Hello,

We pack goods under contract inside our clients' warehouses, and we build the lines we take there. We need a gantry robot cell with guarding that moves cartons from a conveyor to two trolleys standing side by side. One trolley can then wait full. The robot may stand still while a trolley is changed. We build 12 cells a year.

Cartons weigh up to 20 kg, measure 400 x 300 mm and are 200 to 300 mm tall. They are never turned. Carton centres must reach 1,700 mm across and 1,300 mm front to back. We need five cartons a minute, averaged over a full trolley.

Trolleys are 950 mm wide and 1,250 mm long, with the deck at 400 mm, the stack top at 1,250 mm and a bumper at 280 mm. They roll in from the front at floor level, pushed with up to 300 N. The conveyor enters at the rear left, with its belt at 700 mm. Its own tunnel guard closes an opening of up to 1,000 x 1,050 mm.

The cell gets 3.1 m of width, 2.9 m of depth and 4.0 m of height, on concrete that takes M12 anchors. It moves between sites, so no piece may be longer than 2.8 m, and the whole may weigh 700 kg without the cabinet. The halls are dry and dusty with carton fibre.

Guarding must follow ISO 13855 and ISO 13857, and must take a person leaning with 500 N. If the mains fail, nothing may drop. Fitters work from steps and need something firm to hold. Our grippers use the ISO 9409-1-50-4-M6 flange. Our separate cabinet holds the drives and safety controller, and must unplug. Sites have 230 V and air at 5 bar.

Our workshop welds, turns, grinds, mills, prints, saws, and cuts and folds sheet. Regular suppliers cast, mould, forge, extrude, cut gears, coat, make circuit boards and stock machine components.

Regards,
Equipment manager

**Design reasoning**

## What the trolleys ask of the axes

The lowest carton top is 400 + 200 = 600 mm above the floor. To carry a 300 mm carton over a finished stack, the cups must rise above 1,250 + 300 = 1,550 mm. I give them 540 to 1,690 mm, a stroke of 1,150 mm. The other strokes are 1,880 mm across (Y) and 1,500 mm front to back (X).

Each bay is 1,100 mm wide and 1,420 mm high, with no sill. The conveyor gets an opening of 900 x 960 mm.

I design for 3 m/s². The worst cases are a safety stop with the ram down and an axis running unbraked into its end.

## Choices that shape the cell

| Question | Taken | Rejected | What decides |
|---|---|---|---|
| Trolley change | All axes stop | Work on behind a divider | A raised carton's underside is at 1,690 - 300 = 1,390 mm. A divider below that can't shield a person |
| Direction of the screws | Front to back | Across | A 1,700 mm stroke lengthens the longest free screw from 1,620 to 1,820 mm. Whirling falls from about 1,550 to 1,230 rpm, and 80% of that leaves only 9 rpm over the 975 rpm needed |
| Drive of the bridge | A screw on each side | One side only | 110 kg x 3 m/s² x 1.22 m = 400 N m, or 4.8 kN, shared by the two rails, on guide blocks 84 mm apart |
| Screw lead | 80 mm | 40 mm | 1.3 m/s needs 975 rpm, against 1,950 rpm. Whirling is estimated at 1,550 rpm |
| Lift | Belt looped through the head | Rack on the ram | A steel rack 20 mm square and 1.5 m long adds about 4.7 kg to the ram. The belt weighs 0.2 kg |

The two X motors are geared together electronically, so no cross shaft is needed.

## Force on each axis

| Axis | Needed at 3 m/s² | Rated force | Peak | Speed |
|---|---|---|---|---|
| X | about 470 N, with screws and friction | 2 x 1.27 N m x 4 x 2π / 0.08 m x 0.85 = 680 N | 2,040 N | 1.3 m/s |
| Y | about 230 N | 1.27 x 8 / 0.0255 x 0.94 = 375 N | 600 N | 1.4 m/s |
| Z | 37 kg x 12.8 m/s² = 474 N, or about 490 N with friction | 2.39 x 7 / 0.0255 x 0.94 = 620 N | 1,100 N | 1.1 m/s |

The drives limit the Y and Z peaks to what the coupling and belt teeth bear. In a safety stop they ramp X and Z down at 9 m/s², less than the peaks allow, so that the cups keep hold of the carton. At full speed the X and Y motors turn 3,900 and 4,200 rpm, above their rated 3,000. They then give about 520 N and 270 N, which is still enough. The Z pulley runs in its own two 61906 bearings, so its gearbox gives torque but carries no belt pull.

Every motor has a spring-applied brake. On Z it holds 3.8 x 7 / 0.0255 = 1,040 N against a loaded ram of 363 N. Without power the ejector goes on sucking, as long as there is air.

Each end of travel has hydraulic buffers of 80 J: two on X, one each on Y and Z. Y brings about ½ x 65 kg x 1.4² = 64 J, counting cables and the drive's own inertia.

## A long ram behind the bridge

The bridge is a closed 120 x 90 mm extrusion spanning 2,440 mm. Head, ram and load weigh about 57 kg, and bend it 560 x 2,440³ / (48 x 70,000 x 5.8 x 10⁶) = 0.4 mm.

If X ever brakes at its full peak force, about 16 m/s², with the ram down, load and ram pitch the head with 16 x (20 x 1.8 + 17 x 0.7) = 770 N m. The two bridge rails are 94 mm apart, so each sees 8 kN, shared by two blocks. The same moment passes into the saddles through a ribbed bracket in front and two M6x80 screws behind at each end. An unbraked run into the buffers is worse: at least 1.3² / (2 x 0.02) = 42 m/s², so about 2,000 N m and 21 kN a rail. Blocks, screws and saddles must be worked out for that before release.

The ram is 70 mm wide and 50 mm across its rail seats. Fully down, 60 N of load inertia bends the bare extrusion about 1.8 mm at the cups. The program should therefore travel with the ram up.

## Stopping before a hand arrives

X stands after 1.3 / 9 + 0.03 = 0.17 s and Z after 1.1 / 9 + 0.03 = 0.15 s. Y stops slowest: 65 x 1.4 / 600 = 0.15 s, plus 0.03 s to react. At 2,000 mm/s a hand covers 360 mm in that time, and a 14 mm curtain adds nothing. Within 400 mm of the light curtains the drives therefore watch a safe speed of 200 mm/s, and a position limit keeps gripper and load 120 mm behind them, where (0.2 / 9 + 0.03) x 2,000 = 104 mm are needed. The 30 ms are assumed; above 37 ms the 120 mm must grow. Neither curtain is ever muted.

## A frame that also guards

The peak X force would slide the cell: friction gives about 0.3 x 620 x 9.81 = 1,820 N against 2,040 N. It needs floor brackets on M12 anchors, a welded pair at each corner post and a single one at the centre post. At the rear right post the rear mesh covers part of the face that the pair is bolted to. Mesh, strip and screw heads stand 11.3 mm proud there, so a 12 mm plate packs the pair out past them. Three of the usual eight bolts would pass through the mesh, so five longer ones hold this pair. Posts are 120 x 120 mm T-slot profile, and mesh clamps to the same slots.

| Pieces | Material | Process | What it asks of the shape |
|---|---|---|---|
| Posts, beams, rails | 6063-T6 | Stock profile, sawn, drilled, tapped | Square ends, access holes for connectors |
| Module bodies, bridge, ram, covers | 6063-T6 | Extruded and sawn; rail seats milled on the first three | Constant section. Closed hollows this long can't be milled |
| Housings, plates, slider, clamps, gripper | 6061-T6 | Milled | Pockets open to the cutter, with radii |
| Belt rollers | 6061-T6 | Turned | Both bearings bored in one holding |
| Shaft, axles, spacers | 303 | Turned, fits ground | Steps and shoulders |
| Strips, trays, arms, box | 304 | Laser, folded where needed | One thickness, straight bends |
| Handles | 6061-T6 | Laser | Flat plate |
| Floor brackets, packing plate | S235 | Laser; brackets folded, corner pairs welded | 10 mm inner radius in 8 mm plate |
| Sensor board | FR4 | Circuit board | Fits the connection box |

Twelve cells a year justify no casting or moulding tools. Only the special extrusions need dies. Guides, screws, belts, gearboxes, servos, chains, curtains and mesh are bought.

## Cables that unplug

Three energy chains carry the moving cables. Their radius is eight times the thickest line: 80 mm for 10 mm cables, and 48 mm for the 6 mm hose on Z. Everything ends at a box on the rear beam, with four M23 sockets, ten M12 sockets and an air fitting.

## Building and servicing

1. Stand up the posts, slide the rails down their slots, and add the front wall and top beams.
2. Clamp down the left module. Leave the right one finger-tight.
3. Fit the bridge and run it from end to end, so that it draws the right module parallel. Then tighten.
4. Hang the head and ram, lay in the Z belt, and close its cover with the drive on it.
5. Fit gripper, curtains, mesh, cables and floor brackets. Measure the stopping time.

The Z belt is changed by removing that cover, with the ram resting on its buffer. The Y belt is changed with the head in place.

## Check against the brief

- **Payload 20 kg:** met for lifting. Inside their lips the cups hold 4 x π/4 x 72² x 0.06 = 980 N, and need 256 N. Against pull-off, met by the sum in a safety stop, and to be tested on cartons. On cups 82 mm apart front to back and 100 mm across, with X stopping at 16 m/s² and Y at 600 / 65 = 9 m/s², a 300 mm tall carton would load the worst cup with 49 + 20 x 0.15 x (16 / 0.082 + 9 / 0.1) / 2 = 477 N, and a cup holds 245 N. The cups therefore stand 180 mm apart front to back and 280 mm across, and X and Z stop at 9 m/s² too. If all three axes stop while the carton is going down, the worst cup carries 20 x (9.8 + 9) / 4 + 20 x 0.15 x (9 / 0.18 + 9 / 0.28) / 2 = 217 N. The side force of 20 x 12.7 = 255 N also needs a friction of 255 / (980 - 376) = 0.42, which isn't shown; if cartons give less, the ramps must be gentler and the curtain distances worked out anew. The manifold is cut to an H, so the wider spacing adds only about 0.4 kg.
- **Reach:** met, 1,880 mm across. Front to back, a 300 mm deep carton gets about 1,430 mm, because of the curtain distance.
- **Heights:** met. A 300 mm carton clears the finished stack by 140 mm.
- **Five cartons a minute:** to be tested. Three rows take about 8 s a carton and the slow front row about 16 s, so the mean is 10 s.
- **Room:** met, 2.78 m wide, 2.58 m deep and 3.60 m high, with feet and overrun. The upper guards make that about 2.93 m wide and 2.70 m deep, plus their own thickness.
- **Longest piece, mass:** met for length, 2.50 m for the long guard strips. The mass is about 620 kg without the guards still to be added and the air receiver, for which 80 kg remain, and is to be weighed with them.
- **ISO 13855:** met against crawling under the curtain field, which is 1,100 mm long and starts 290 mm above the floor. A field of 1,020 mm would start at 370 mm, and 300 mm is the limit. Stopping times are to be measured.
- **ISO 13857:** missed. Carriages and bridge move above the 2.0 m walls, below the 2.7 m that counts as out of reach where the risk is high. Upper guards are needed. In the same 30 mm mesh they must keep 120 mm from all that moves. With overrun the Y motor comes 116 mm out past the front of the frame, and the X chain's arm runs 114 mm outside its right side. The guards must therefore stand outside the frame, and their front comes out over 2.9 m long, more than one piece may be. How they are split and carried, and how cables and fitters get past them, has to be worked out. Above the curtain field, which ends at 1,390 mm, a slot 30 mm high is left unwatched below the header at 1,420 mm. An arm can reach 850 mm through such a slot, and the load comes within 120 mm of the field. A strip under the header must close it in each bay; a stack 1,250 mm high still passes below. Arms also reach in under the curtain field, and under the side and rear rails 100 mm above the floor, to cartons coming down on the deck less than 850 mm away. A lower field and skirts must close these gaps. The model below has neither these guards, strips, skirts and lower field nor the air receiver called for under mains failure, and all of them hold up its release.
- **Leaning, 500 N:** to be tested on the mesh. The longest rail bends about 1.4 mm.
- **Trolley push, 300 N:** met. Each bay has its own cross rail and stop, without which nothing would take the push, and the stop sees 300 x 134 / 840 = 48 MPa, where 304 yields at about 205. From stop to curtain there are 1,460 mm for the 1,250 mm trolley. One corner block ties both cross rails to the divider's sill.
- **Mains failure:** met for the axes, which their brakes hold. Missed for the carton, which stays up only while air lasts, so holding time without a compressor is to be tested. An air receiver behind a non-return valve must feed the ejector until the carton is taken down; the test sets its size. Without power the ejector never stops drawing air, so whether a vessel that large finds room is still to be checked.
- **Handhold:** met, at most about 72 MPa at 500 N, where 6061-T6 yields at about 240.
- **Carton fibre:** open. The X modules are roofed, but the Y and Z rails lie bare and the ejector has no suction filter. One must be added, and wear tested.
- **Flange, conveyor opening, supplies, unplugging:** met, with four M6 on a 50 mm circle, 900 x 960 of 1,000 x 1,050 mm, 230 V motors, air at 5 bar and fifteen connectors at the box.

design.py (build123d, millimetres) builds the pieces and their assembly, and ends with product, the parts list, where each made piece names the folder of its shop programs. Part 1 of 5:

FILE: design.py
"""Three-axis gantry robot in a guarded two-bay cell.

x runs along the front, y to the rear, z up. The machine's axes are X (twin ball screw modules, front to back),
Y (belt, along the bridge) and Z (omega belt, the ram).
"""
import math
from collections import defaultdict
from functools import cache

from build123d import *


X, Y, Z = Vector(1, 0, 0), Vector(0, 1, 0), Vector(0, 0, 1)
BOTH = (-1, 1)
ORIGIN = [(0, 0, 0)]


def grid(first, second):
    return [(a, b) for a in first for b in second]


def mirrored(*values):
    return sorted({side * v for v in values for side in BOTH})


def corners(a, b):
    return grid(mirrored(a), mirrored(b))


def bolt_circle(diameter):
    """Four holes at 45 degrees."""
    return corners(diameter / math.sqrt(8), diameter / math.sqrt(8))


def row(count, pitch):
    return [(k - (count - 1) / 2) * pitch for k in range(count)]


# Screws and holes
PITCH = {3: 0.5, 4: 0.7, 5: 0.8, 6: 1.0, 8: 1.25, 10: 1.5, 12: 1.0, 16: 1.5, 20: 1.5}  # fine from M12
TAP_DRILL = {3: 2.5, 4: 3.3, 5: 4.2, 6: 5.0, 8: 6.8, 10: 8.5, 16: 14.5}
CLEARANCE = {3: 3.4, 4: 4.5, 5: 5.5, 6: 6.6, 8: 9.0}
COUNTERBORE = {3: 6.5, 4: 8.0, 5: 9.5, 6: 11.0}
CAP_HEAD = {3: (5.5, 2.5), 4: (7, 3), 5: (8.5, 4), 6: (10, 5)}  # ISO 4762: across, key
BUTTON_HEAD = {3: (5.7, 2), 4: (7.6, 2.5), 5: (9.5, 3), 6: (10.5, 4), 8: (14, 5)}  # ISO 7380: across, key
LEAD_IN = 0.5
EDGE_BREAK = 0.3  # on the cut edges of the guard strips and the sheet channels
DOWEL_D, DOWEL_L = 6, 16
DOWEL_OVERSIZE = 0.01  # m6
DOWEL_SLOT_W, DOWEL_FLOAT = DOWEL_D + 0.02, 2  # the slot for the second dowel of a pair
BEARING_BORE, BEARING_D, BEARING_W, BEARING_SPLIT = 15, 35, 11, 21.4  # 6202 and 7202
WIDE_BORE, WIDE_D, WIDE_W, WIDE_SPLIT, WIDE_RELIEF = 30, 47, 9, 38, 42  # 61906, under the Z pulley
WIDE_JOURNAL = WIDE_BORE + 0.015  # m5
WHEEL_SEAT = BEARING_D - 0.02  # N7, where the outer ring turns
CIRCLIP_D, CIRCLIP_GROOVE = 37, 1.6  # DIN 472 35 x 1.5

# Frame: slot 8 profile on a 40 grid
WIDTH, DEPTH, HEIGHT = 2560, 2240, 2000
CELL, POST, RAIL_W = 40, 120, 80
SLOT_W, SLOT_LIP, SLOT_ROOM, SLOT_DEPTH, SLOT_WEB = 8.4, 4, 18, 12, 2.5
SPAN_X, SPAN_Y, MIDDLE = WIDTH - 2 * POST, DEPTH - 2 * POST, WIDTH / 2
LOW_Z, MID_Z, REAR_MID_Z, TOP_Z = 160, 1060, 1240, HEIGHT - POST / 2
BAY_H = 1420
HEADER_Z = BAY_H + RAIL_W / 2
MULLION_X = 1080  # the infeed opening lies to its left; the line's conveyor closes it with its own tunnel guard
SILL_Z, DIVIDER_H, DIVIDER_Y, CROSS_Y = LOW_Z - CELL, 1090, 1480, 1590
DIVIDER_RAIL_Z = DIVIDER_H - RAIL_W / 2
ACCESS_D, CONNECTOR_THREAD = 7, 27  # M8 button heads in the slots, tightened through the profile
CONNECTOR_L, CONNECTOR_W, CONNECTOR_T = 28, 17, 2.5  # the steel plate under each head
GUSSET, GUSSET_T, GUSSET_HOLE = 80, 8, 55
ANCHOR_T, ANCHOR_R, ANCHOR_H, ANCHOR_FOOT, ANCHOR_GAP = 8, 10, 290, 90, 16
SIDE_ANCHOR_W, SIDE_ANCHOR_FOOT = 140, 82
ANCHOR_BOLTS = grid(mirrored(CELL), [168 + z for z in row(4, 58)])
PACKING_T = 12  # brings the rear right bracket out past mesh, strip and screw heads
PACKED_BOLTS = [(x, z) for x, z in ANCHOR_BOLTS if x < 0 or z < 100]  # the others would pass through the mesh
HANDLE_X, HANDLE_W, HANDLE_H, HANDLE_T, HANDLE_BOLT = 430, 220, 88, 8, 80
CORNER_BLOCK_X, CORNER_BLOCK_H, CORNER_BLOCK_FOOT = mirrored(95), 72, 16
CORNER_BLOCK_BOLTS = grid((-60, 0, 60), [-CELL / 2])
TROLLEY_STOP_X, TROLLEY_STOP_T, TROLLEY_STOP_R, TROLLEY_STOP_BOLTS = 1110, 6, 12, grid(mirrored(45), [-CELL / 2])
TROLLEY_STOP_SLOTS = grid([0], (110, 178))
TAB_T, REAR_BRACKET_X, REAR_BRACKET_W, REAR_BRACKET_L, REAR_BRACKET_BOLTS = 4, 2365, 70, 300, grid([0], (0, -CELL))
SILL_PLATE_Y, SILL_PLATE_L, SILL_PLATE_BOLTS = 1365, 56, grid(mirrored(15), [0])

# Guards
MESH_PITCH, WIRE_D, EDGE_WIRE_D, MESH_T = 30, 2.4, 3, 5
SELVEDGE = 7  # two edge wires lie this far to either side of each line of screws, under the strip
STRIP_W, STRIP_T, DIVIDER_STRIP_W = 64, 3, 30
SLOT_X, SLOT_Y = (WIDTH - POST) / 2, (DEPTH - POST) / 2  # the posts' middle slots, from the middle of a wall
STATION_Z, UPPER_REAR_Z, LOWER_REAR_Z = HEADER_Z + CELL / 2, (REAR_MID_Z + CELL, TOP_Z - CELL), (LOW_Z, REAR_MID_Z - CELL)
REAR_PANEL_W = WIDTH - POST + CELL / 2 - MULLION_X
DIVIDER_PANEL_W, DIVIDER_PANEL_TOP = 1260, DIVIDER_RAIL_Z - CELL / 2
STATION_W, STATION_H, STATION_D, STATION_LID, STATION_BOLT, RESET_X = 172, 72, 38, 14, 60, 55
STATION_LID_SCREWS, STATION_WALL, STATION_GRIP, CONTACT_W = corners(79, 29), 3, 8, 24
STRIPS = {  # length, width, screws
    "Long strip": (2 * SLOT_X + STRIP_W, STRIP_W, mirrored(0, 300, 600, 900, SLOT_X)),
    "Station strip": (2 * SLOT_X + STRIP_W, STRIP_W, mirrored(STATION_BOLT, 300, 600, 900, SLOT_X)),
    "Front end strip": (TOP_Z - STATION_Z - STRIP_W, STRIP_W, mirrored(0, 170)),
    "Side strip": (2 * SLOT_Y + STRIP_W, STRIP_W, mirrored(0, 360, 720, SLOT_Y)),
    "Upper side strip": (TOP_Z - MID_Z - STRIP_W, STRIP_W, mirrored(0, 380)),
    "Lower side strip": (MID_Z - LOW_Z - STRIP_W, STRIP_W, mirrored(0, 390)),
    "Upper rear strip": (UPPER_REAR_Z[1] - UPPER_REAR_Z[0] - STRIP_W, STRIP_W, mirrored(0, 240)),
    "Lower rear strip": (LOWER_REAR_Z[1] - LOWER_REAR_Z[0] - STRIP_W, STRIP_W, mirrored(0, 450)),
    "Rear sill strip": (REAR_PANEL_W + STRIP_W, STRIP_W, mirrored(0, 360, REAR_PANEL_W / 2)),
    "Divider strip": (DIVIDER_PANEL_W + DIVIDER_STRIP_W, DIVIDER_STRIP_W, [600 * k - DIVIDER_PANEL_W / 2 for k in range(3)]),
    "Divider end strip": (DIVIDER_PANEL_TOP - SILL_Z - DIVIDER_STRIP_W, DIVIDER_STRIP_W, row(3, 390)),
}
CURTAIN_L, CURTAIN_W, CURTAIN_D, CURTAIN_CAP, CURTAIN_TAB = 1160, 32, 36, 30, 4  # the field starts 290 above the floor
CURTAIN_Y = CURTAIN_TAB + CURTAIN_D / 2
CURTAIN_X = [POST - CELL / 2, MIDDLE - CELL, MIDDLE + CELL, WIDTH - POST + CELL / 2]

BRIDGE_Y, RAM_X, RAM_Z = 1555, 1240, 1815
X_STROKE, Y_STROKE, Z_STROKE = (182, 1682), (340, 2220), (868, 2018)
OVERTRAVEL, SWITCH_GAP = 2, 3  # a limit switch trips 2 past the stroke; at 4 the axis meets its buffer

# Buffers: hydraulic shock absorbers of 80 J. Unbraked from full speed, X brings 55 J to each of two, Y 65 J and Z 40 J
BUFFER_D, BUFFER_STROKE, BUFFER_CAP, BUFFER_ROD = 16, 20, 3, 5
BUFFER_L, BUFFER_STUD, BUFFER_STUD_L = 51, 10, 12  # on Z they stand on a stud, and reach past the belt's clamps
BUFFER_COLLAR, BUFFER_THREAD, BUFFER_SUNK = 3, 20, 60  # on X and Y they are screwed in up to a collar

# Profile rail guides: rail width and height, block width, height and length, hole square, screw
GUIDES = {20: (20, 15.5, 42, 28, 69, 32, 5), 15: (15, 12.5, 34, 24, 57, 26, 4)}
RAIL_PITCH, RAIL_GRIP, BLOCK_GRIP, BLOCK_END = 60, 7, 10, 9
SEAT_DEPTH, SEAT_PLAY = 1, 0.2  # each rail lies in a milled seat, against one of its shoulders

# Servos: pilot, bolt circle, screw, shaft, shaft length, flange, case length
SERVOS = {60: (50, 70, 5, 14, 30, 8, 92), 80: (70, 90, 6, 19, 35, 10, 105)}
BRAKE_L, ENCODER_L, PLUG_X, PLUG_RISE, PLUG_L = 35, 28, 9, 10, 34
# Planetary gearboxes: pilot, bolt circle, screw, shaft, shaft length, key, case length
GEARBOXES = {60: (40, 52, 5, 14, 35, 5, 71), 80: (60, 70, 6, 20, 48, 6, 90)}
PILOT_H = 3
X_RATIO, Y_RATIO, Z_RATIO = 4, 8, 7
HUB_D, HUB_L, SPIDER_L, STUB_D, STUB_KEY, STUB_KEY_L = 30, 19, 13, 12, 4, 18  # jaw coupling with keyed clamp hubs
HUB_SLIT, HUB_SCREW = 1.5, Vector(4.5, -10.5, 6)
ADAPTER_SCREWS, ADAPTER_BORE, ADAPTER_GRIP = corners(35, 22), 32, 12
X_ADAPTER_L, Y_ADAPTER_L = 70, 28

# X modules: x from the module's middle, z from its underside
FOOT_T, FOOT_L, FOOT_HALF, FOOT_GRIP = 10, 100, 78, 6
FOOT_Y, TRAY_FOOT_Y = (200, 730, 1160, 1545), 2060
MODULE_X, MODULE_Z = (POST / 2, WIDTH - POST / 2), HEIGHT + FOOT_T
MODULE_W, MODULE_H, MODULE_FRONT, MODULE_L = 110, 57, 72, 1720
MODULE_REAR = MODULE_FRONT + MODULE_L
MODULE_PORTS = [*grid(mirrored(49), [52]), *grid(mirrored(42), [9])]
GROOVE_Z, CLAMP_H, CLAMP_GRIP, CLAMP_SCREWS = 28, 33.5, 27, grid([66], mirrored(30))
CLAMP_NOSE, CLAMP_HEEL, CLAMP_HEEL_H, CLAMP_GAP = 3, 4, 2, 1
END_W, END_H, END_T, END_GRIP = 120, 86, 32, 26
BEARING_BLOCK_W, BEARING_BLOCK_T, NIP = 128, 36, 0.2  # the block is NIP short, so that the pilot bears on the rings
X_RAIL_X, X_RAIL_Z, X_RAIL_L, X_BLOCK_Y = 23, 14, 1700, 42
SCREW_X, SCREW_Z, SCREW_D, SCREW_LEAD = -21, 38, 25, 80  # 975 rpm at full speed; its longest span whirls at 1550
SCREW_SHOULDER = MODULE_L + BEARING_BLOCK_T - PILOT_H - 2 * BEARING_W
NUT_D, NUT_L, NUT_FLANGE, NUT_FLATS, NUT_CIRCLE = 40, 60, 10, 44, 51
SLIDER_HALF, SLIDER_L, SLIDER_TOP, SLIDER_GRIP, NECK_X = 43, 160, 80, 18, 63
SLIDER_SEAT, WING_Z, NUT_Y = X_RAIL_Z + GUIDES[20][3], MODULE_H + 1, SLIDER_L / 2 - NUT_FLANGE
COVER_Z, COVER_W, COVER_T, COVER_H, COVER_LAP, COVER_SCREW = 67, 104, 3, 12, 14, 46
COVER_SCREWS = grid(mirrored(COVER_SCREW), (-COVER_LAP / 2, MODULE_L + COVER_LAP / 2))
GLIDE_X, GLIDE_Z, GLIDE_T, TAB_WASHER_T = 22, COVER_Z - 2, 1, 1
X_BUFFER_Z = (SLIDER_SEAT + GLIDE_Z) / 2
SADDLE_W, SADDLE_T, SADDLE_GRIP = 144, 14, 7.5
SADDLE_SCREWS = corners(NECK_X, X_BLOCK_Y)
BRACKET_W, BRACKET_D, BRACKET_H, BRACKET_T, BRACKET_RIB = 80, 60, 120, 12, 16
BRACKET_FLOOR_SCREWS, BRACKET_WALL_SCREWS = grid(mirrored(10), (-26, -48)), grid(mirrored(10), (40, 85))
X_ARM_SCREWS = grid((-22, -42), [42])
SWITCH_L, SWITCH_W, SWITCH_T, SWITCH_GRIP, SWITCH_LEAD = 40, 26, 12, 10, 20
SWITCH_SCREWS = grid([8.5], mirrored(12))
X_CAMS = (-SLIDER_L / 2, NUT_Y)  # the ends of the slider's left wing work the X switches
X_SWITCHES = [Plane((-MODULE_W / 2, end + cam + side * OVERTRAVEL - MODULE_FRONT, WING_Z - SWITCH_GAP), x_dir=-Z, z_dir=-X)
              for side, end, cam in zip(BOTH, X_STROKE, X_CAMS)]

# Bridge: y from the beam's rear face, z from its middle
BEAM_H, BEAM_D, BEAM_FACE, BEAM_X = 120, 90, 70, (140, 2375)
BRIDGE_Z = MODULE_Z + SLIDER_TOP + SADDLE_T + BEAM_H / 2
BRIDGE_X, BRIDGE_DOWEL_Y = (40, WIDTH - 40), -60
HOLD_DOWN_SCREWS, HOLD_DOWN_GRIP = grid(mirrored(11), [BRIDGE_DOWEL_Y]), 67  # through each housing into its saddle
BEAM_PORTS, BEAM_GRIP, BEAM_DOWELS = grid((-40, -82), mirrored(50)), 65, grid([-40], mirrored(40))
Y_RAIL_Z, Y_RAIL_L = 47, 2220
PULLEY_TEETH, BELT_PITCH, PULLEY_D, BELT_T = 32, 5, 49.7, 1.5  # AT5
PULLEY_BORE, PULLEY_KEY, PULLEY_RIM = 20, 6, 2.5
Y_BELT_W, Y_BELT_Y, Y_POCKET, PULLEY_ROOM = 25, -16.5, 34, 33
IDLER_X, DRIVE_X = 95, 2420
LID_T, AXLE_SLOT, TENSION_Y = 18, 14, (-41, 7)
RETURN_SCREWS_X, DRIVE_SCREWS_X, LID_SCREW_Z = (115, 52), (2405, 2505), 45  # the first of each pair holds a stop block
LID_DOWELS = grid([DRIVE_X + 20], mirrored(LID_SCREW_Z))  # keep the pulley shaft's two bearing seats in line
STOP_W, STOP_H, STOP_GRIP = 30, 32, 20
Y_BLOCK_X, Y_CAM = (-100, 80), GUIDES[20][4] / 2 - BLOCK_END  # the upper blocks' steel bodies are the cams of the Y switches
Y_SWITCHES = [Plane((end + x + side * (Y_CAM + OVERTRAVEL), 3, BEAM_H / 2), x_dir=-Y, z_dir=Z) for side, end, x in zip(BOTH, Y_STROKE, Y_BLOCK_X)]

# Head: x from the ram's middle, y and z as on the bridge
PLATE_T, PLATE_GRIP, HEAD_X, HEAD_Z = 15, 9.5, (-180, 140), (-72, 170)
PLATE_FRONT = GUIDES[20][3]
PLATE_BACK = PLATE_FRONT + PLATE_T
RAM_W, RAM_D, RAM_L = 70, 50, 1545  # RAM_D: across the rail seats
RAM_Y = PLATE_BACK + GUIDES[15][3] + RAM_D / 2
SHIM_T = 0.5
OUTER_Y = 2 * RAM_Y - PLATE_BACK + SHIM_T
Y_BLOCKS, Z_BLOCKS = grid(Y_BLOCK_X, mirrored(Y_RAIL_Z)), grid([0], (-20, 135))
BELT_ANCHOR_X, BELT_ANCHOR_L, BELT_ANCHOR_STEM, BELT_ANCHOR_SCREWS = -130, 80, 26, grid((20, 32), [20])
BELT_PLATE_SCREWS, TOOTH_PLATE_T = grid(row(3, 30), mirrored(17.5)), 4
Z_BELT_W, Z_BELT_X = 32, -RAM_W / 2 - TOOTH_PLATE_T
Z_PULLEY_X, Z_PULLEY_Z, ROLLER_D = -128, 66, 60  # an AT5 belt may be bent backwards round 60
ROLLER_X, ROLLER_RISE = Z_BELT_X - BELT_T - ROLLER_D / 2, (PULLEY_D + ROLLER_D) / 2 + BELT_T
HOUSING_X, HOUSING_HALF, HOUSING_CORNER, WIPER_H = (HEAD_X[0], -44), 104, 58, 12
ROLLER_ROOM, COVER_SPLIT_X, ROLLER_CAP_Z = ROLLER_D / 2 + 3, -84, (-134, HOUSING_HALF)
HOUSING_FLOOR, HOUSING_BACK = RAM_Y - 20, RAM_Y + 20
HOUSING_SCREWS, HOUSING_GRIP, HOUSING_DOWELS = grid([-114], mirrored(80)) + grid([-160], mirrored(48)), 24, grid([-120], mirrored(48))
Z_COVER_T, Z_COVER_SCREWS, TIE_SCREWS = 14, grid([-113], mirrored(95)) + grid([-142], mirrored(62)), grid([-70], mirrored(97))
SIDE_X, SIDE_SCREWS_Z, Z_BUFFER_X, Z_BUFFER_Y = 48.5, mirrored(70), -53, RAM_Y + 37
SINK = 6.5  # M6 heads lie under the surface
FLAG_L, FLAG_T, FLAG_GRIP, FLAG_SCREW = 34, 5, 2.6, 9
Z_SWITCHES = [Plane((RAM_W / 2 + FLAG_T + SWITCH_GAP, RAM_Y, side * HOUSING_HALF), x_dir=X, z_dir=Z * side) for side in BOTH]
GUIDE_X, GUIDE_W, GUIDE_D, GUIDE_Z, GUIDE_SCREWS_Z = 102, 52, 25, (-5, 770), (10, 155)
HOSE_HOLE_Z, HOSE_HOLE_D, LEAD_HOLE = 106, 24, (66, 156)
Y_ARM_SCREWS = grid((-16, 6), [161])

# Ram and gripper: from the middle of the ram's lower end
RAM_PORTS, Z_RAIL_L, CAP_T = corners(27, 12), 1530, 15
STRIKE_X, STRIKE_Y = -62, 45  # the cap and the tool plate reach out to meet the buffers
Z_CLAMP_L, Z_CLAMP_T, Z_CLAMP_GRIP, Z_CLAMP_SCREWS = 50, 16, 12, corners(15, 21)
TAKE_UP, TENSION_GRIP, TENSION_TAIL, TENSION_SCREWS_Y = 6, 11.1, 24, mirrored(10)
TAKE_UP_GRIP = 15  # the tension screws are sunk in the tool plate, and so are as long as the lock screws beside them
TENSION_LOCKS, CLAMP_RISE = grid(mirrored(20), [15]), TOOTH_PLATE_T + BELT_T
Z_CLAMP_Z = (TAKE_UP + TENSION_TAIL + Z_CLAMP_L / 2, RAM_L - Z_CLAMP_L / 2)
FLAG_Z = [BRIDGE_Z + Z_PULLEY_Z + side * (HOUSING_HALF + SWITCH_T / 2 + OVERTRAVEL + FLAG_L / 2) - end for side, end in zip(BOTH, Z_STROKE[::-1])]
TOOL_T, TOOL_CIRCLE, TOOL_PILOT = 20, 50, 31.5  # ISO 9409-1-50-4-M6
Z_ARM_SCREW_Y, ARM_T, ARM_R = 28, 4, 4
NECK_W, NECK_D, NECK_L, NECK_WALL, NECK_FLANGE, SPIGOT_PLAY = 68, 90, 225, 5, 18, 0.04
NECK_SCREWS = corners(20, 34)
MANIFOLD_L, MANIFOLD_W, MANIFOLD_BAR, MANIFOLD_T, MANIFOLD_GRIP, AIRWAY_Z = 310, 220, 30, 28, 13, -10
CUP_X, CUP_Y, CUP_D, CUP_H, NIPPLE_L = 140, 90, 78, 55, 10  # four cups hold 980 N at 0.6 bar of vacuum
EJECTOR_X, EJECTOR_W, EJECTOR_H, EJECTOR_SCREWS_Y, EJECTOR_GRIP = 62, 24, 58, (-15, 25), 18

# Energy chains, trays and connection box
SHEET_T = 2
CHAIN_H, CHAIN_SIDE, CHAIN_WALL, CHAIN_PITCH, CHAIN_TAB, CHAIN_SCREWS = 24, 6, 1.5, 33, 30, (8, 22)
CHAIN_R, Z_CHAIN_R = 80, 48  # eight diameters of the thickest cable or hose in each
CHAIN_LIFT, CHAIN_SPARE = 2, 15  # the end brackets stand proud of the links; spare length for overtravel
CHAIN_RISE = CHAIN_LIFT + CHAIN_H / 2  # from the sheet that a run is bolted to, to its cables
CHAIN_LOOP, Z_CHAIN_LOOP = 2 * (CHAIN_R + CHAIN_RISE), 2 * (Z_CHAIN_R + CHAIN_RISE)
X_CHAIN_W, X_CHAIN_X, X_CHAIN_END = 88, 130, -72
X_CHAIN_FIXED = sum(X_STROKE) / 2 + X_CHAIN_END
X_TRAY_Y, TRAY_H = (75, 2160), 22
Y_CHAIN_W, Y_CHAIN_Y, Y_CHAIN_END = 58, -58, -20
Y_CHAIN_FIXED = sum(Y_STROKE) / 2 + Y_CHAIN_END
Y_TRAY_X, Y_TRAY_SCREWS = (270, 2230), (280, 1560, 1880, 2200)
Y_TRAY_HOLE = 4.8  # M4, ISO 273 coarse, as its screws stand far apart
Z_CHAIN_W, Z_CHAIN_FIXED, Z_CHAIN_END, Z_CHAIN_BEND = 40, 215, 25, 715
POWER, FEEDBACK, HOSE, SIGNAL, LEAD = (10, "black rubber"), (6, "dark grey plastic"), (6, "#3f74b5 plastic"), (5, "grey plastic"), (4, "grey plastic")
TRUNK, EARTH = (6, "grey plastic"), (3, "#7fae2a plastic")
X_LANES = (-31.5, -22, -14.5, -7.5, -1.5, 4, 9.5, 15, 23.5, 33)  # across the X chain
Y_LANES = (-16.5, -7, 0.5, 7.5, 13.5, 19)  # across the Y chain
Z_LANES = (-5, 5)
TOWED = (POWER, FEEDBACK, HOSE, SIGNAL, LEAD, LEAD, LEAD, LEAD, POWER, FEEDBACK)  # lane by lane; the first six go on to the head
TOWED_FROM = (2, 3, 4, 7, 8, 9, 10, 11, 12, 13)  # their lanes in the box
HOLDER_H, HEAD_HOLDER, LEAD_CLIPS_X = 13, (-170, PLATE_FRONT + PLATE_T / 2, HEAD_Z[1]), [WIDTH / 2 + x for x in row(5, 400)]
DUCT_Y, DUCT_W, DUCT_H, DUCT_WALL, DUCT_SCREWS = (300, 2000), 52, 32, 2, (100, 600, 1100, 1600)
BOX_AT, BOX_L, BOX_D, BOX_H, BOX_BOLT_X = Vector(2100, DEPTH, 1936), 400, 220, 82, 222
BOX_BOLT_Z = HEIGHT - CELL / 2 - BOX_AT.Z
LANE_Z, LANES = 48, [BOX_D / 2 + y for y in row(14, 12)]
ENTRY_T, ENTRY_SCREW, BOX_LID_SCREW, BOX_LID_Z = 8, 92, 55, 70
CLINCH_D, STANDOFF_D, BOX_WALL_NUTS = 5.4, 4.2, grid(mirrored(ENTRY_SCREW), [LANE_Z]) + grid(mirrored(BOX_LID_SCREW), [BOX_LID_Z])
BOARD_Y, BOARD_SIZE, BOARD_Z, BOARD_T, BOARD_SCREWS = 118, (64, 116), 8, 1.6, corners(27, 53)
TRUNK_Y, EARTH_AT, EARTH_STUD_L, EARTH_NUT_H = -39, (-65, 40), 20, 5.2
SOCKET_TOP, TRUNK_X = 14, -95
INLETS = {  # in the box's floor: thread, and (x, y) of each; one at x < 0 feeds its lane to the left, the others to the right
    "Socket": (20, [(-155, LANES[7]), (155, LANES[0]), (120, LANES[2]), (155, LANES[12])]),
    "Encoder socket": (12, [(-115, LANES[8]), (85, LANES[1]), (85, LANES[3]), (115, LANES[13])]),
    "Safety socket": (12, grid([-165], LANES[0:5:2]) + grid([-135], LANES[1:5:2])),
    "Trunk socket": (12, [(TRUNK_X, BOARD_Y + TRUNK_Y)]),
    "Air fitting": (12, [(155, LANES[4])]),
}
LUG_L, LUG_T, LUG_RISE, WASHER_T = 16, 0.8, 2.8, 1.3


# ---------------------------------------------------------------- features

def block(xs, ys, zs, mode=Mode.ADD):
    with Locations((min(xs), min(ys), min(zs))):
        Box(abs(xs[1] - xs[0]), abs(ys[1] - ys[0]), abs(zs[1] - zs[0]), align=(Align.MIN,) * 3, mode=mode)


def notch(xs, ys, zs):
    block(xs, ys, zs, Mode.SUBTRACT)


def rod(d, points, way, length, mode=Mode.ADD):
    with Locations(*[Plane(p, z_dir=way) for p in points]):
        Cylinder(d / 2, length, align=(Align.CENTER, Align.CENTER, Align.MIN), mode=mode)


def drill(d, points, way, depth):
    rod(d, points, way, depth, Mode.SUBTRACT)


def seat(d, points, way, depth):
    """An H7 bore with a lead-in."""
    drill(d, points, way, depth)
    with Locations(*[Plane(p, z_dir=way) for p in points]):
        Cone(d / 2 + LEAD_IN, d / 2, LEAD_IN, align=(Align.CENTER, Align.CENTER, Align.MIN), mode=Mode.SUBTRACT)


def tap(size, points, way, depth):
    """A blind thread, drilled three pitches deeper."""
    drill(TAP_DRILL[size], points, way, depth + 3 * PITCH[size])
    drill(size, points, way, depth)


def counterbore(size, points, way, thickness, grip):
    """A screw's hole through thickness, which leaves grip under the head."""
    drill(CLEARANCE[size], points, way, thickness)
    drill(COUNTERBORE[size], points, way, thickness - grip)


def prism(outline, plane, length, mode=Mode.ADD, radius=0):
    with BuildSketch(plane) as section:
        Polygon(*outline, align=None)
        if radius:
            fillet(section.vertices(), radius)
    extrude(section.sketch, length, dir=plane.z_dir, mode=mode)


def pad(xs, ys, radius, plane, length, mode=Mode.ADD):
    prism([(xs[0], ys[0]), (xs[1], ys[0]), (xs[1], ys[1]), (xs[0], ys[1])], plane, length, mode, radius)


def turned(outline, mode=Mode.ADD):
    """A closed outline of (radius, z), revolved about z."""
    with BuildSketch(Plane.XZ) as section:
        Polygon(*outline, align=None)
    revolve(section.sketch, Axis.Z, mode=mode)


def folded(line, thickness, radius, plane, width):
    """Sheet bent square along its middle line."""
    points = [Vector(*p) for p in line]
    ways = [(b - a).normalized() for a, b in zip(points, points[1:])]
    lefts = [Z.cross(way) * thickness / 2 for way in ways]
    shifts = [lefts[0], *(a + b for a, b in zip(lefts, lefts[1:])), lefts[-1]]
    with BuildSketch(plane) as section:
        Polygon(*[p - s for p, s in zip(points, shifts)], *[p + s for p, s in zip(points, shifts)][::-1], align=None)
        for k in range(1, len(points) - 1):
            inward = shifts[k] * ways[k - 1].cross(ways[k]).Z
            for spot, r in ((points[k] + inward, radius), (points[k] - inward, radius + thickness)):
                fillet(section.vertices().sort_by_distance(spot)[0], r)
    extrude(section.sketch, width, dir=plane.z_dir)


def at_x(x, points):
    return [Vector(x, y, z) for y, z in points]


def at_y(y, points):
    return [Vector(x, y, z) for x, z in points]


def at_z(z, points):
    return [Vector(x, y, z) for x, y in points]


def around(centres, pattern):
    return [(a + u, b + v) for a, b in centres for u, v in pattern]


def facing_front(y):
    """A sketch plane of x and z at y; extrusions run toward the front."""
    return Plane.XZ.offset(-y)


def block_screws(size, centres):
    return around(centres, corners(GUIDES[size][5] / 2, GUIDES[size][5] / 2))


def rail_screws(length):
    return row(int((length - 20) // RAIL_PITCH) + 1, RAIL_PITCH)


def rail_seat(size, middle):
    """From the shoulder that the rail lies against to the other."""
    half = GUIDES[size][0] / 2
    return middle - half, middle + half + SEAT_PLAY


def slots(plane, centres, length, width, depth):
    with BuildSketch(plane) as outline:
        with Locations(*centres):
            SlotCenterToCenter(length, width)
    extrude(outline.sketch, depth, dir=plane.z_dir, mode=Mode.SUBTRACT)


def dowel_pair(points, way, depth):
    """A round seat places the piece. A slot that points at it only stops the piece turning, so the dowels' distance may stray."""
    hole, slot = points
    mouth = Plane(slot, x_dir=slot - hole, z_dir=way)
    seat(DOWEL_D, [hole], way, depth)
    slots(mouth, [(0, 0)], DOWEL_FLOAT, DOWEL_SLOT_W, depth)
    with BuildSketch(mouth) as lead_in:
        SlotCenterToCenter(DOWEL_FLOAT, DOWEL_SLOT_W + 2 * LEAD_IN)
    extrude(lead_in.sketch, LEAD_IN, taper=45, mode=Mode.SUBTRACT)


def switch_threads(planes):
    for plane in planes:
        tap(3, [plane.from_local_coords(p) for p in at_z(0, SWITCH_SCREWS)], -plane.z_dir, 7.5)


# ---------------------------------------------------------------- frame

@cache
def profile_section(w, h):
    """T-slots on the grid, an M8 core behind each, and voids between the webs."""
    mouth, room, floor, boss = SLOT_W / 2, SLOT_ROOM / 2, SLOT_ROOM / 4, 7.5
    slot = [(mouth + 0.6, 0), (mouth, 0.6), (mouth, SLOT_LIP), (room, SLOT_LIP), (room, SLOT_DEPTH - floor), (floor, SLOT_DEPTH)]
    web = [(room + SLOT_WEB, 0), (room + SLOT_WEB, CELL / 2 - room - SLOT_WEB), (boss, CELL / 2 - boss), (boss, CELL / 2 + boss)]
    xs, ys = row(w // CELL, CELL), row(h // CELL, CELL)
    mouths = [Rot(Z=turn) * Pos(u, -depth / 2) for turn, us, depth in ((0, xs, h), (90, ys, w), (180, xs, h), (270, ys, w)) for u in us]
    with BuildSketch() as section:
        RectangleRounded(w, h, 4)
        Rectangle(w - 2 * SLOT_LIP, h - 2 * SLOT_LIP, mode=Mode.SUBTRACT)
        with Locations(*mouths):
            Polygon(*web, *[(-u, v) for u, v in web[::-1]], align=None)
            Polygon(*slot, *[(-u, v) for u, v in slot[::-1]], align=None, mode=Mode.SUBTRACT)
        with Locations(*[(x, y) for x, y in grid(xs, ys) if abs(x) == xs[-1] or abs(y) == ys[-1]]):
            Circle(TAP_DRILL[8] / 2, mode=Mode.SUBTRACT)
    return section.sketch


def profile(w, h, length, start=(), end=(), across_x=(), across_y=()):
    """A length along z. start, end: cores tapped for connectors. across: access holes for the neighbours' connectors."""
    with BuildPart() as bar:
        extrude(profile_section(w, h), length)
        if start:
            drill(8, at_z(0, start), Z, CONNECTOR_THREAD)
        if end:
            drill(8, at_z(length, end), -Z, CONNECTOR_THREAD)
        if across_x:
            drill(ACCESS_D, at_x(-w / 2, across_x), X, w)
        if across_y:
            drill(ACCESS_D, at_y(-h / 2, across_y), Y, h)
    return bar.part


BEAM_CORES, MIDDLE_CORES, RAIL_CORES = corners(CELL, CELL), grid([0], mirrored(CELL)), grid([CELL / 2], mirrored(CELL))
PAIR_CORES, SILL_CORES = grid([0], mirrored(CELL / 2)), [(0, 0)]


def levels(heights, cores):
    return around(grid([0], heights), cores)


def make_front_post():
    return profile(POST, POST, HEIGHT, across_x=levels([TOP_Z], BEAM_CORES) + levels([HEADER_Z], PAIR_CORES),
                   across_y=levels([LOW_Z, MID_Z], MIDDLE_CORES) + levels([TOP_Z], BEAM_CORES))


def make_rear_post():
    return profile(POST, POST, HEIGHT, across_x=levels([LOW_Z, REAR_MID_Z], MIDDLE_CORES) + levels([TOP_Z], BEAM_CORES),
                   across_y=levels([LOW_Z, MID_Z], MIDDLE_CORES) + levels([TOP_Z], BEAM_CORES))


def make_centre_post():
    return profile(POST, POST, BAY_H, end=MIDDLE_CORES, across_y=levels([SILL_Z], SILL_CORES) + levels([DIVIDER_RAIL_Z], PAIR_CORES))


def make_side_beam():
    return profile(POST, POST, SPAN_Y, BEAM_CORES, BEAM_CORES)


def make_side_sill():
    return profile(POST, POST, SPAN_Y, MIDDLE_CORES, MIDDLE_CORES, across_x=around([(CELL, CROSS_Y - POST)], PAIR_CORES))


def make_cross_beam():
    return profile(POST, POST, SPAN_X, BEAM_CORES, BEAM_CORES)


def make_header():
    return profile(POST, RAIL_W, SPAN_X, PAIR_CORES, PAIR_CORES, across_y=grid(mirrored(CELL), [SPAN_X / 2]))


def make_side_rail():
    return profile(RAIL_W, POST, SPAN_Y, RAIL_CORES, RAIL_CORES)


def make_low_side_rail():
    return profile(RAIL_W, POST, SPAN_Y, RAIL_CORES, RAIL_CORES, across_x=around([(CELL, CROSS_Y - POST)], PAIR_CORES))


def make_rear_rail():
    return profile(RAIL_W, POST, SPAN_X, RAIL_CORES, RAIL_CORES, across_y=grid(mirrored(CELL / 2), [MULLION_X - POST]))


def make_mullion():
    return profile(POST, RAIL_W, REAR_MID_Z - LOW_Z - POST, PAIR_CORES, PAIR_CORES)


def make_divider_sill():
    return profile(CELL, CELL, CROSS_Y + CELL - POST, SILL_CORES, across_y=levels([DIVIDER_Y - POST], PAIR_CORES))


def make_divider_upright():
    foot = SILL_Z + CELL / 2
    return profile(CELL, RAIL_W, DIVIDER_H - foot, PAIR_CORES, across_y=levels([DIVIDER_RAIL_Z - foot], PAIR_CORES))


def make_divider_rail():
    return profile(CELL, RAIL_W, DIVIDER_Y - CELL - POST, PAIR_CORES, PAIR_CORES)


def make_cross_rail():
    return profile(CELL, RAIL_W, MIDDLE - CELL / 2 - RAIL_W, PAIR_CORES)


def make_right_cross_rail():
    return profile(CELL, RAIL_W, WIDTH - POST - MIDDLE - CELL / 2, PAIR_CORES)


def make_connector_plate():
    """Spreads a connector's preload over the slot's lips; its two tongues keep it in line with the slot."""
    with BuildPart() as plate:
        block(mirrored(CONNECTOR_L / 2), mirrored(CONNECTOR_W / 2), (0, CONNECTOR_T))
        for side in BOTH:
            block((side * CONNECTOR_L / 2, side * (CONNECTOR_L / 2 - CONNECTOR_T)), mirrored(SLOT_W / 2 - 0.2), (0.5 - SLOT_LIP, 0))
        drill(8.4, ORIGIN, Z, CONNECTOR_T)
    return plate.part


def make_gusset():
    with BuildPart() as gusset:
        prism([(0, 0), (0, -GUSSET), (GUSSET_T, -GUSSET), (GUSSET, -GUSSET_T), (GUSSET, 0)], facing_front(CELL / 2), CELL)
        notch((GUSSET_T, GUSSET), mirrored(CELL / 2 - 4), (-GUSSET, -GUSSET_T))
        drill(CLEARANCE[6], [(GUSSET_HOLE, 0, 0)], -Z, GUSSET_T)
        drill(CLEARANCE[6], [(0, 0, -GUSSET_HOLE)], X, GUSSET_T)
    return gusset.part


def anchor(bolted, lap=0, width=POST, foot=ANCHOR_FOOT):
    """A floor bracket on a post's face at y = 0. lap: the side on which it reaches over to the side bracket."""
    half = ANCHOR_T / 2
    with BuildPart() as bracket:
        folded([(-half, ANCHOR_H), (-half, half), (-foot, half)], ANCHOR_T, ANCHOR_R, Plane.YZ.offset(-width / 2), width)
        fillet(bracket.edges().filter_by(Axis.Z).group_by(Axis.Y)[0], 6)
        if lap:
            block((0, lap * (POST / 2 + ANCHOR_GAP + ANCHOR_T)), (-ANCHOR_T, 0), (ANCHOR_R + 2 * ANCHOR_T, ANCHOR_H))
        elif bolted:
            fillet(bracket.edges().filter_by(Axis.Y).group_by(Axis.Z)[-1], 12)
        drill(14, at_z(0, grid(mirrored(width / 2 - 18), [26 - foot])), Z, ANCHOR_T)  # for M12 floor anchors
        if bolted:
            drill(CLEARANCE[8], at_y(0, ANCHOR_BOLTS), -Y, ANCHOR_T)
    return bracket.part


def make_centre_anchor():
    return anchor(True)


def make_left_anchor():
    return anchor(True, -1)


def make_right_anchor():
    return anchor(True, 1)


def make_side_anchor():
    return anchor(False, 0, SIDE_ANCHOR_W, SIDE_ANCHOR_FOOT)


def make_anchor_packing():
    """Lies between the rear right post and its bracket, beside and below the rear mesh."""
    side = POST / 2
    with BuildPart() as packing:
        prism([(-side, 0), (side, 0), (side, 122), (4, 122), (4, ANCHOR_H), (-side, ANCHOR_H)], facing_front(0), PACKING_T, radius=3)
        drill(CLEARANCE[8], at_y(0, PACKED_BOLTS), -Y, PACKING_T)
    return packing.part


def make_handle():
    with BuildPart() as handle:
        pad(mirrored(HANDLE_W / 2), (-CELL, HANDLE_H), 8, facing_front(HANDLE_T), HANDLE_T)
        pad(mirrored(80), (28, 60), 6, facing_front(HANDLE_T), HANDLE_T, Mode.SUBTRACT)
        drill(CLEARANCE[6], at_y(0, grid(mirrored(96), [67]) + grid(mirrored(HANDLE_BOLT), [-CELL / 2])), Y, HANDLE_T)
    return handle.part


def make_corner_block():
    """Ties both cross rails to the divider's sill."""
    with BuildPart() as corner:
        block(CORNER_BLOCK_X, mirrored(CELL), (0, CORNER_BLOCK_H))
        notch(CORNER_BLOCK_X, (-CELL, 5), (CORNER_BLOCK_FOOT, CORNER_BLOCK_H))
        notch(CORNER_BLOCK_X, (-CELL, 13), (CORNER_BLOCK_H - 12, CORNER_BLOCK_H))
        drill(CLEARANCE[6], at_z(0, CORNER_BLOCK_BOLTS), Z, CORNER_BLOCK_FOOT)
    return corner.part


def make_trolley_stop():
    with BuildPart() as stop:
        folded([(-CELL, TROLLEY_STOP_T / 2), (15, TROLLEY_STOP_T / 2), (15, 205)], TROLLEY_STOP_T, TROLLEY_STOP_R, Plane.YZ.offset(-70), 140)
        drill(CLEARANCE[6], at_z(0, TROLLEY_STOP_BOLTS), Z, TROLLEY_STOP_T)
        slots(facing_front(CELL), TROLLEY_STOP_SLOTS, 60, 9, CELL)
    return stop.part


def make_rear_bracket():
    """Hangs from the rear rail beside the right post."""
    with BuildPart() as bracket:
        pad(mirrored(REAR_BRACKET_W / 2), (CELL / 2 - REAR_BRACKET_L, CELL / 2), 3, Plane.XY, TAB_T)
        drill(CLEARANCE[6], at_z(0, REAR_BRACKET_BOLTS), Z, TAB_T)
    return bracket.part


def make_sill_plate():
    """The trolley rubs on it, not on the divider's sill."""
    with BuildPart() as plate:
        pad(mirrored(SILL_PLATE_L / 2), mirrored(CELL / 2 - 2), 3, Plane.XY, TAB_T)
        drill(CLEARANCE[6], at_z(0, SILL_PLATE_BOLTS), Z, TAB_T)
    return plate.part


# ---------------------------------------------------------------- guards

def wires(span):
    """The field wires between two lines of screws, and the pairs of edge wires."""
    half = span / 2
    return row(2 * round((half - SELVEDGE - 2 * EDGE_WIRE_D) / MESH_PITCH), MESH_PITCH), mirrored(half - SELVEDGE, half + SELVEDGE)


def mesh(width, height):
    """Welded mesh. The screws pass through it inside the outer edge wires, and draw the strips down on the wires.
    Only the welds along the edge wires are drawn"""
    (xs, edge_xs), (ys, edge_ys) = wires(width), wires(height)
    w, h = edge_xs[-1] + 2, edge_ys[-1] + 2
    with BuildPart() as panel:
        rod(WIRE_D, at_y(-h, grid(xs, [WIRE_D / 2])), Y, 2 * h)
        rod(WIRE_D, at_x(-w, grid(ys, [MESH_T - WIRE_D / 2])), X, 2 * w)
        rod(EDGE_WIRE_D, at_y(-h, grid(edge_xs, [EDGE_WIRE_D / 2])), Y, 2 * h)
        rod(EDGE_WIRE_D, at_x(-w, grid(edge_ys, [MESH_T - EDGE_WIRE_D / 2])), X, 2 * w)
    return panel.part


def make_front_mesh():
    return mesh(2 * SLOT_X, TOP_Z - STATION_Z)


def make_side_mesh():
    return mesh(2 * SLOT_Y, TOP_Z - LOW_Z)


def make_upper_rear_mesh():
    return mesh(2 * SLOT_X, UPPER_REAR_Z[1] - UPPER_REAR_Z[0])


def make_lower_rear_mesh():
    return mesh(REAR_PANEL_W, LOWER_REAR_Z[1] - LOWER_REAR_Z[0])


def make_divider_mesh():
    return mesh(DIVIDER_PANEL_W, DIVIDER_PANEL_TOP - SILL_Z)


def strip_blank(name):
    length, width, screws = STRIPS[name]
    with BuildPart() as flat:
        with BuildSketch():
            RectangleRounded(length, width, 1.5)
            with Locations(*grid(screws, [0])):
                Circle(CLEARANCE[6] / 2, mode=Mode.SUBTRACT)
        extrude(amount=STRIP_T)
    return flat.part


def strip(name):
    with BuildPart() as flat:
        add(strip_blank(name))
        chamfer([edge for face in flat.faces().filter_by(Axis.Z) for edge in face.outer_wire().edges()], EDGE_BREAK)
    return flat.part


def make_long_strip():
    return strip("Long strip")


def make_station_strip():
    return strip("Station strip")


def make_front_end_strip():
    return strip("Front end strip")


def make_side_strip():
    return strip("Side strip")


def make_upper_side_strip():
    return strip("Upper side strip")


def make_lower_side_strip():
    return strip("Lower side strip")


def make_upper_rear_strip():
    return strip("Upper rear strip")


def make_lower_rear_strip():
    return strip("Lower rear strip")


def make_rear_sill_strip():
    return strip("Rear sill strip")


def make_divider_strip():
    return strip("Divider strip")


def make_divider_end_strip():
    return strip("Divider end strip")


def curtain_section(length):
    pad(mirrored(CURTAIN_W / 2), mirrored(CURTAIN_D / 2), 8, Plane.XY, length)


def make_curtain_bar():
    with BuildPart() as bar:
        curtain_section(CURTAIN_L - 2 * CURTAIN_CAP)
        notch((CURTAIN_W / 2 - 2, CURTAIN_W / 2), mirrored(6), (0, CURTAIN_L))
    return bar.part


def make_curtain_window():
    with BuildPart() as window:
        block((CURTAIN_W / 2 - 2, CURTAIN_W / 2), mirrored(6), (0, CURTAIN_L - 2 * CURTAIN_CAP))
    return window.part


def make_curtain_cap():
    """End cap with its mounting tab and M12 socket."""
    with BuildPart() as cap:
        curtain_section(CURTAIN_CAP)
        pad(mirrored(8), (CURTAIN_CAP - 10, CURTAIN_CAP + 30), 4, facing_front(CURTAIN_TAB - CURTAIN_Y), CURTAIN_TAB)
        drill(CLEARANCE[6], [(0, -CURTAIN_Y, CURTAIN_CAP + CELL / 2)], Y, CURTAIN_TAB)
        rod(12, [(0, 0, CURTAIN_CAP)], Z, 8)
    return cap.part


def station_outline(length):
    pad(mirrored(STATION_W / 2), mirrored(STATION_H / 2), 6, Plane.XY, length)


def make_station_base():
    with BuildPart() as base:
        station_outline(STATION_D)
        pad(mirrored(73), mirrored(STATION_H / 2 - STATION_WALL), 4, Plane.XY.offset(STATION_WALL), STATION_D, Mode.SUBTRACT)
        for side in BOTH:
            drill(26, [(side * STATION_W / 2, 0, STATION_D / 2)], X * -side, 1.5)  # knock-outs
        rod(14, [(MESH_PITCH, STATION_H / 2, STATION_D / 2)], Y, 8)  # gland
        drill(6, [(MESH_PITCH, STATION_H / 2 + 8, STATION_D / 2)], -Y, 12)
        drill(CLEARANCE[6], at_z(0, grid(mirrored(STATION_BOLT), [0])), Z, STATION_WALL)
        drill(4, at_z(STATION_D, STATION_LID_SCREWS), -Z, 12)
    return base.part


def make_station_lid():
    """The lid carries the three contact blocks."""
    with BuildPart() as lid:
        station_outline(STATION_LID)
        fillet(lid.edges().group_by(Axis.Z)[-1], 2)
        for x in row(3, RESET_X):
            block((x - CONTACT_W / 2, x + CONTACT_W / 2), mirrored(15), (-26, 0))
        counterbore(4, at_z(STATION_LID, STATION_LID_SCREWS), -Z, STATION_LID, STATION_GRIP)
    return lid.part


def make_stop_collar():
    with BuildPart() as collar:
        turned([(0, 0), (30, 0), (30, 3), (17, 7), (15, 16), (10.05, 16), (10.05, 4), (0, 4)])
    return collar.part


def make_stop_button():
    with BuildPart() as button:
        turned([(0, 8), (10, 8), (10, 24), (20, 26), (20, 38), (0, 38)])
        fillet(button.edges().group_by(Axis.Z)[-1], 6)
    return button.part


def make_reset_bezel():
    with BuildPart() as bezel:
        turned([(0, 0), (16, 0), (15, 14), (0, 14)])
    return bezel.part


def make_reset_button():
    with BuildPart() as button:
        rod(24, [(0, 0, 14)], Z, 10)
        fillet(button.edges().group_by(Axis.Z)[-1], 3)
    return button.part


# ---------------------------------------------------------------- standard parts

def shank(size, length):
    tip = min(0.12 * size, 0.6)
    turned([(0, -length), (size / 2 - tip, -length), (size / 2, tip - length), (size / 2, 0), (0, 0)])


def hexagon(across, z, length, mode=Mode.ADD):
    with BuildSketch(Plane.XY.offset(z)) as section:
        RegularPolygon(across / 2, 6, major_radius=False)
    extrude(section.sketch, length, mode=mode)


def make_cap_screw(size, length):
    head, key = CAP_HEAD[size]
    with BuildPart() as screw:
        shank(size, length)
        turned([(0, 0), (head / 2, 0), (head / 2, 0.9 * size), (0.45 * head, size), (0, size)])
        hexagon(key, size, -0.55 * size, Mode.SUBTRACT)
    return screw.part


def make_button_screw(size, length):
    head, key = BUTTON_HEAD[size]
    high = 0.55 * size
    with BuildPart() as screw:
        with BuildSketch(Plane.XZ):
            with BuildLine():
                Polyline((0.3 * head, high), (0, high), (0, 0), (head / 2, 0), (head / 2, 0.15 * high))
                ThreePointArc((head / 2, 0.15 * high), (0.42 * head, 0.62 * high), (0.3 * head, high))
            make_face()
        revolve(axis=Axis.Z)
        shank(size, length)
        hexagon(key, high, -0.6 * high, Mode.SUBTRACT)
    return screw.part


def make_set_screw(size, length):
    with BuildPart() as screw:
        shank(size, length)
        hexagon(size / 2, 0, -0.4 * length, Mode.SUBTRACT)
    return screw.part


def hex_bolt(length):
    with BuildPart() as bolt:
        hexagon(13, 0, 5.3)
        turned([(0, 0), (7.6, 0), (7.6, 4.5), (6.4, 5.3), (0, 5.3)], Mode.INTERSECT)
        shank(8, length)
    return bolt.part


def make_anchor_bolt():
    return hex_bolt(18)


def make_long_anchor_bolt():
    return hex_bolt(30)


def make_hammer_nut():
    """Goes in through the slot and locks by a quarter turn. z = 0 is the profile's face."""
    with BuildPart() as nut:
        prism([(-8, -SLOT_LIP), (-8, -7), (-5, -9.5), (5, -9.5), (8, -7), (8, -SLOT_LIP)], facing_front(4), 8)
        rod(7.8, [(0, 0, -SLOT_LIP)], Z, SLOT_LIP - 1)
        drill(6, ORIGIN, -Z, SLOT_DEPTH)
    return nut.part


def make_slot_nut():
    half = [(4.5, -11), (8.5, -7), (8.5, -SLOT_LIP), (3.9, -SLOT_LIP), (3.9, -0.5)]
    with BuildPart() as nut:
        prism([*half, *[(-x, z) for x, z in half[::-1]]], facing_front(11), 22)
        drill(8, ORIGIN, -Z, SLOT_DEPTH)
    return nut.part


def make_dowel():
    with BuildPart() as dowel:
        rod(DOWEL_D + DOWEL_OVERSIZE, ORIGIN, Z, DOWEL_L)
        chamfer(dowel.edges().filter_by(GeomType.CIRCLE), 0.6)
    return dowel.part


def ring(bore, outside, width):
    with BuildPart() as part:
        rod(outside, ORIGIN, Z, width)
        drill(bore, ORIGIN, Z, width)
    return part.part


def make_inner_ring():
    return ring(BEARING_BORE, BEARING_SPLIT, BEARING_W)


def make_outer_ring():
    return ring(BEARING_SPLIT + 0.1, BEARING_D, BEARING_W)


def make_thrust_inner_ring():
    return ring(BEARING_BORE, BEARING_SPLIT, BEARING_W)


def make_thrust_outer_ring():
    return ring(BEARING_SPLIT + 0.1, BEARING_D, BEARING_W)


def make_wide_inner_ring():
    return ring(WIDE_BORE, WIDE_SPLIT, WIDE_W)


def make_wide_outer_ring():
    return ring(WIDE_SPLIT + 0.1, WIDE_D, WIDE_W)

def make_circlip():
    with BuildPart() as clip:
        rod(CIRCLIP_D, ORIGIN, Z, 1.5)
        drill(31.4, [(0, 0.6, 0)], Z, 1.5)
        rod(5.4, at_z(0, grid(mirrored(6.5), [13.8])), Z, 1.5)
        drill(2.5, at_z(0, grid(mirrored(6.5), [13.8])), Z, 1.5)
        notch(mirrored(4.2), (0, CIRCLIP_D), (0, 1.5))
    return clip.part


def make_locking_nut():
    with BuildPart() as nut:
        hexagon(7, 0, 3.2)
        turned([(0, 3.2), (3.3, 3.2), (2.8, 5), (0, 5)])
        drill(4, ORIGIN, Z, 5)
    return nut.part


def make_clinch_nut():
    with BuildPart() as nut:
        turned([(2, -0.9), (CLINCH_D / 2, -0.9), (CLINCH_D / 2, 0), (3.95, 0), (3.95, 2), (2, 2)])
    return nut.part


def plunger(face):
    """A buffer's rod and cap, at rest over its body's face."""
    with BuildPart() as part:
        rod(BUFFER_ROD, [(0, 0, face + BUFFER_STROKE)], -Z, BUFFER_STROKE + 15)
        rod(12, [(0, 0, face + BUFFER_STROKE)], Z, BUFFER_CAP)
    return part.part


def make_buffer():
    with BuildPart() as body:
        rod(BUFFER_D, ORIGIN, Z, BUFFER_L - 8)
        hexagon(13, BUFFER_L, -8)
        shank(BUFFER_STUD, BUFFER_STUD_L)
        drill(BUFFER_ROD + 0.1, [(0, 0, BUFFER_L)], -Z, BUFFER_STROKE + 16)
    return body.part


def make_buffer_plunger():
    return plunger(BUFFER_L)


def make_short_buffer():
    with BuildPart() as body:
        hexagon(19, 0, BUFFER_COLLAR)
        rod(BUFFER_D, ORIGIN, -Z, BUFFER_THREAD)
        rod(BUFFER_D - 2, ORIGIN, -Z, BUFFER_SUNK)
        drill(BUFFER_ROD + 0.1, [(0, 0, BUFFER_COLLAR)], -Z, BUFFER_STROKE + 16)
    return body.part


def make_short_buffer_plunger():
    return plunger(BUFFER_COLLAR)


def make_limit_switch():
    """Inductive switch; it senses at x = 0."""
    with BuildPart() as switch:
        pad((0, SWITCH_W), mirrored(SWITCH_L / 2), 2, Plane.XY, SWITCH_T)
        counterbore(3, at_z(SWITCH_T, SWITCH_SCREWS), -Z, SWITCH_T, SWITCH_GRIP)
    return switch.part


def rail_section(size, play=0.0):
    w, h = GUIDES[size][0] / 2 + play, GUIDES[size][1]
    half = [(w, 0), (w, 0.3 * h), (w - 2, 0.45 * h), (w - 2, 0.6 * h), (w, 0.75 * h), (w, h - 1), (w - 1, h + play)]
    return [*half, *[(-x, z) for x, z in half[::-1]]]


def guide_rail(size, length):
    high, screw = GUIDES[size][1], GUIDES[size][6]
    with BuildPart() as rail:
        prism(rail_section(size), facing_front(length / 2), length)
        counterbore(screw, at_z(high, grid([0], rail_screws(length))), -Z, high, RAIL_GRIP)
    return rail.part


def guide_block(size):
    _, _, wide, high, long, _, screw = GUIDES[size]
    with BuildPart() as runner:
        block(mirrored(wide / 2), mirrored(long / 2 - BLOCK_END), (6, high))
        block(mirrored(wide / 2 - 0.5), mirrored(long / 2), (6.5, high - 1))  # ball returns and wipers
        rod(5, [(0, long / 2, high - 6)], Y, 4)  # grease nipple, turned away from the other block
        prism(rail_section(size, 0.03), facing_front(long / 2), long, Mode.SUBTRACT)
        drill(screw, at_z(high, block_screws(size, [(0, 0)])), -Z, 8)
    return runner.part


def make_x_rail():
    return guide_rail(20, X_RAIL_L)


def make_y_rail():
    return guide_rail(20, Y_RAIL_L)


def make_z_rail():
    return guide_rail(15, Z_RAIL_L)


def make_x_block():
    return guide_block(20)


def make_y_block():
    return guide_block(20)


def make_z_block():
    return guide_block(15)


def key(size, shaft, z, length, mode=Mode.ADD):
    """A DIN 6885 A key, or its seat, on the +y side of a shaft along z."""
    with BuildSketch(Plane((0, shaft / 2 - size / 2 - 0.5, z), x_dir=Z, z_dir=Y)) as outline:
        SlotOverall(length, size)
    extrude(outline.sketch, size, mode=mode)


def keyed_bore(shaft, size, zs):
    """A hub's bore with its DIN 6885 keyway."""
    drill(shaft, [(0, 0, zs[0])], Z, zs[1] - zs[0])
    notch(mirrored(size / 2), (0, shaft / 2 + size / 2 - 0.2), zs)


def motor_section(size, z, length):
    """Square, with the corners relieved for the flange screws."""
    with BuildSketch(Plane.XY.offset(z)) as section:
        Rectangle(size, size)
        Rectangle(size - 2, size - 2, rotation=45, mode=Mode.INTERSECT)
    extrude(section.sketch, -length)


def servo_case(size):
    """Flange, stator and the two plugs. The shaft leaves along +z."""
    pilot, circle, screw, shaft, _, flange, long = SERVOS[size]
    with BuildPart() as case:
        pad(mirrored(size / 2), mirrored(size / 2), 3, Plane.XY, -flange)
        motor_section(size, 0, long)
        rod(pilot, ORIGIN, Z, PILOT_H)
        for x in mirrored(PLUG_X):
            block((x - 6, x + 6), (size / 2, size / 2 + PLUG_RISE), (10 - long, 24 - long))
            rod(15, [(x, size / 2 + PLUG_RISE, -long)], Z, PLUG_L)
        drill(CLEARANCE[screw], at_z(0, bolt_circle(circle)), -Z, flange)
        drill(shaft + 0.1, [(0, 0, PILOT_H)], -Z, long + PILOT_H)
        drill(size / 2 + 1, [(0, 0, -18)], -Z, long - 36)
    return case.part


def servo_rotor(size):
    _, _, _, shaft, out, _, long = SERVOS[size]
    with BuildPart() as rotor:
        rod(shaft, [(0, 0, out)], -Z, out + long - 1)
        rod(size / 2, [(0, 0, -18.1)], -Z, long - 36.2)
    return rotor.part


def encoder(size):
    with BuildPart() as cap:
        motor_section(size, 0, ENCODER_L)
        chamfer(cap.edges().group_by(Axis.Z)[0], 3)
    return cap.part


def make_servo_case():
    return servo_case(60)


def make_servo_rotor():
    return servo_rotor(60)


def make_servo_encoder():
    return encoder(60)


def make_z_servo_case():
    return servo_case(80)


def make_z_servo_rotor():
    return servo_rotor(80)


def make_z_servo_encoder():
    return encoder(80)


def brake(size):
    with BuildPart() as housing:
        motor_section(size, 0, BRAKE_L)
    return housing.part


def make_servo_brake():
    return brake(60)


def make_z_servo_brake():
    return brake(80)
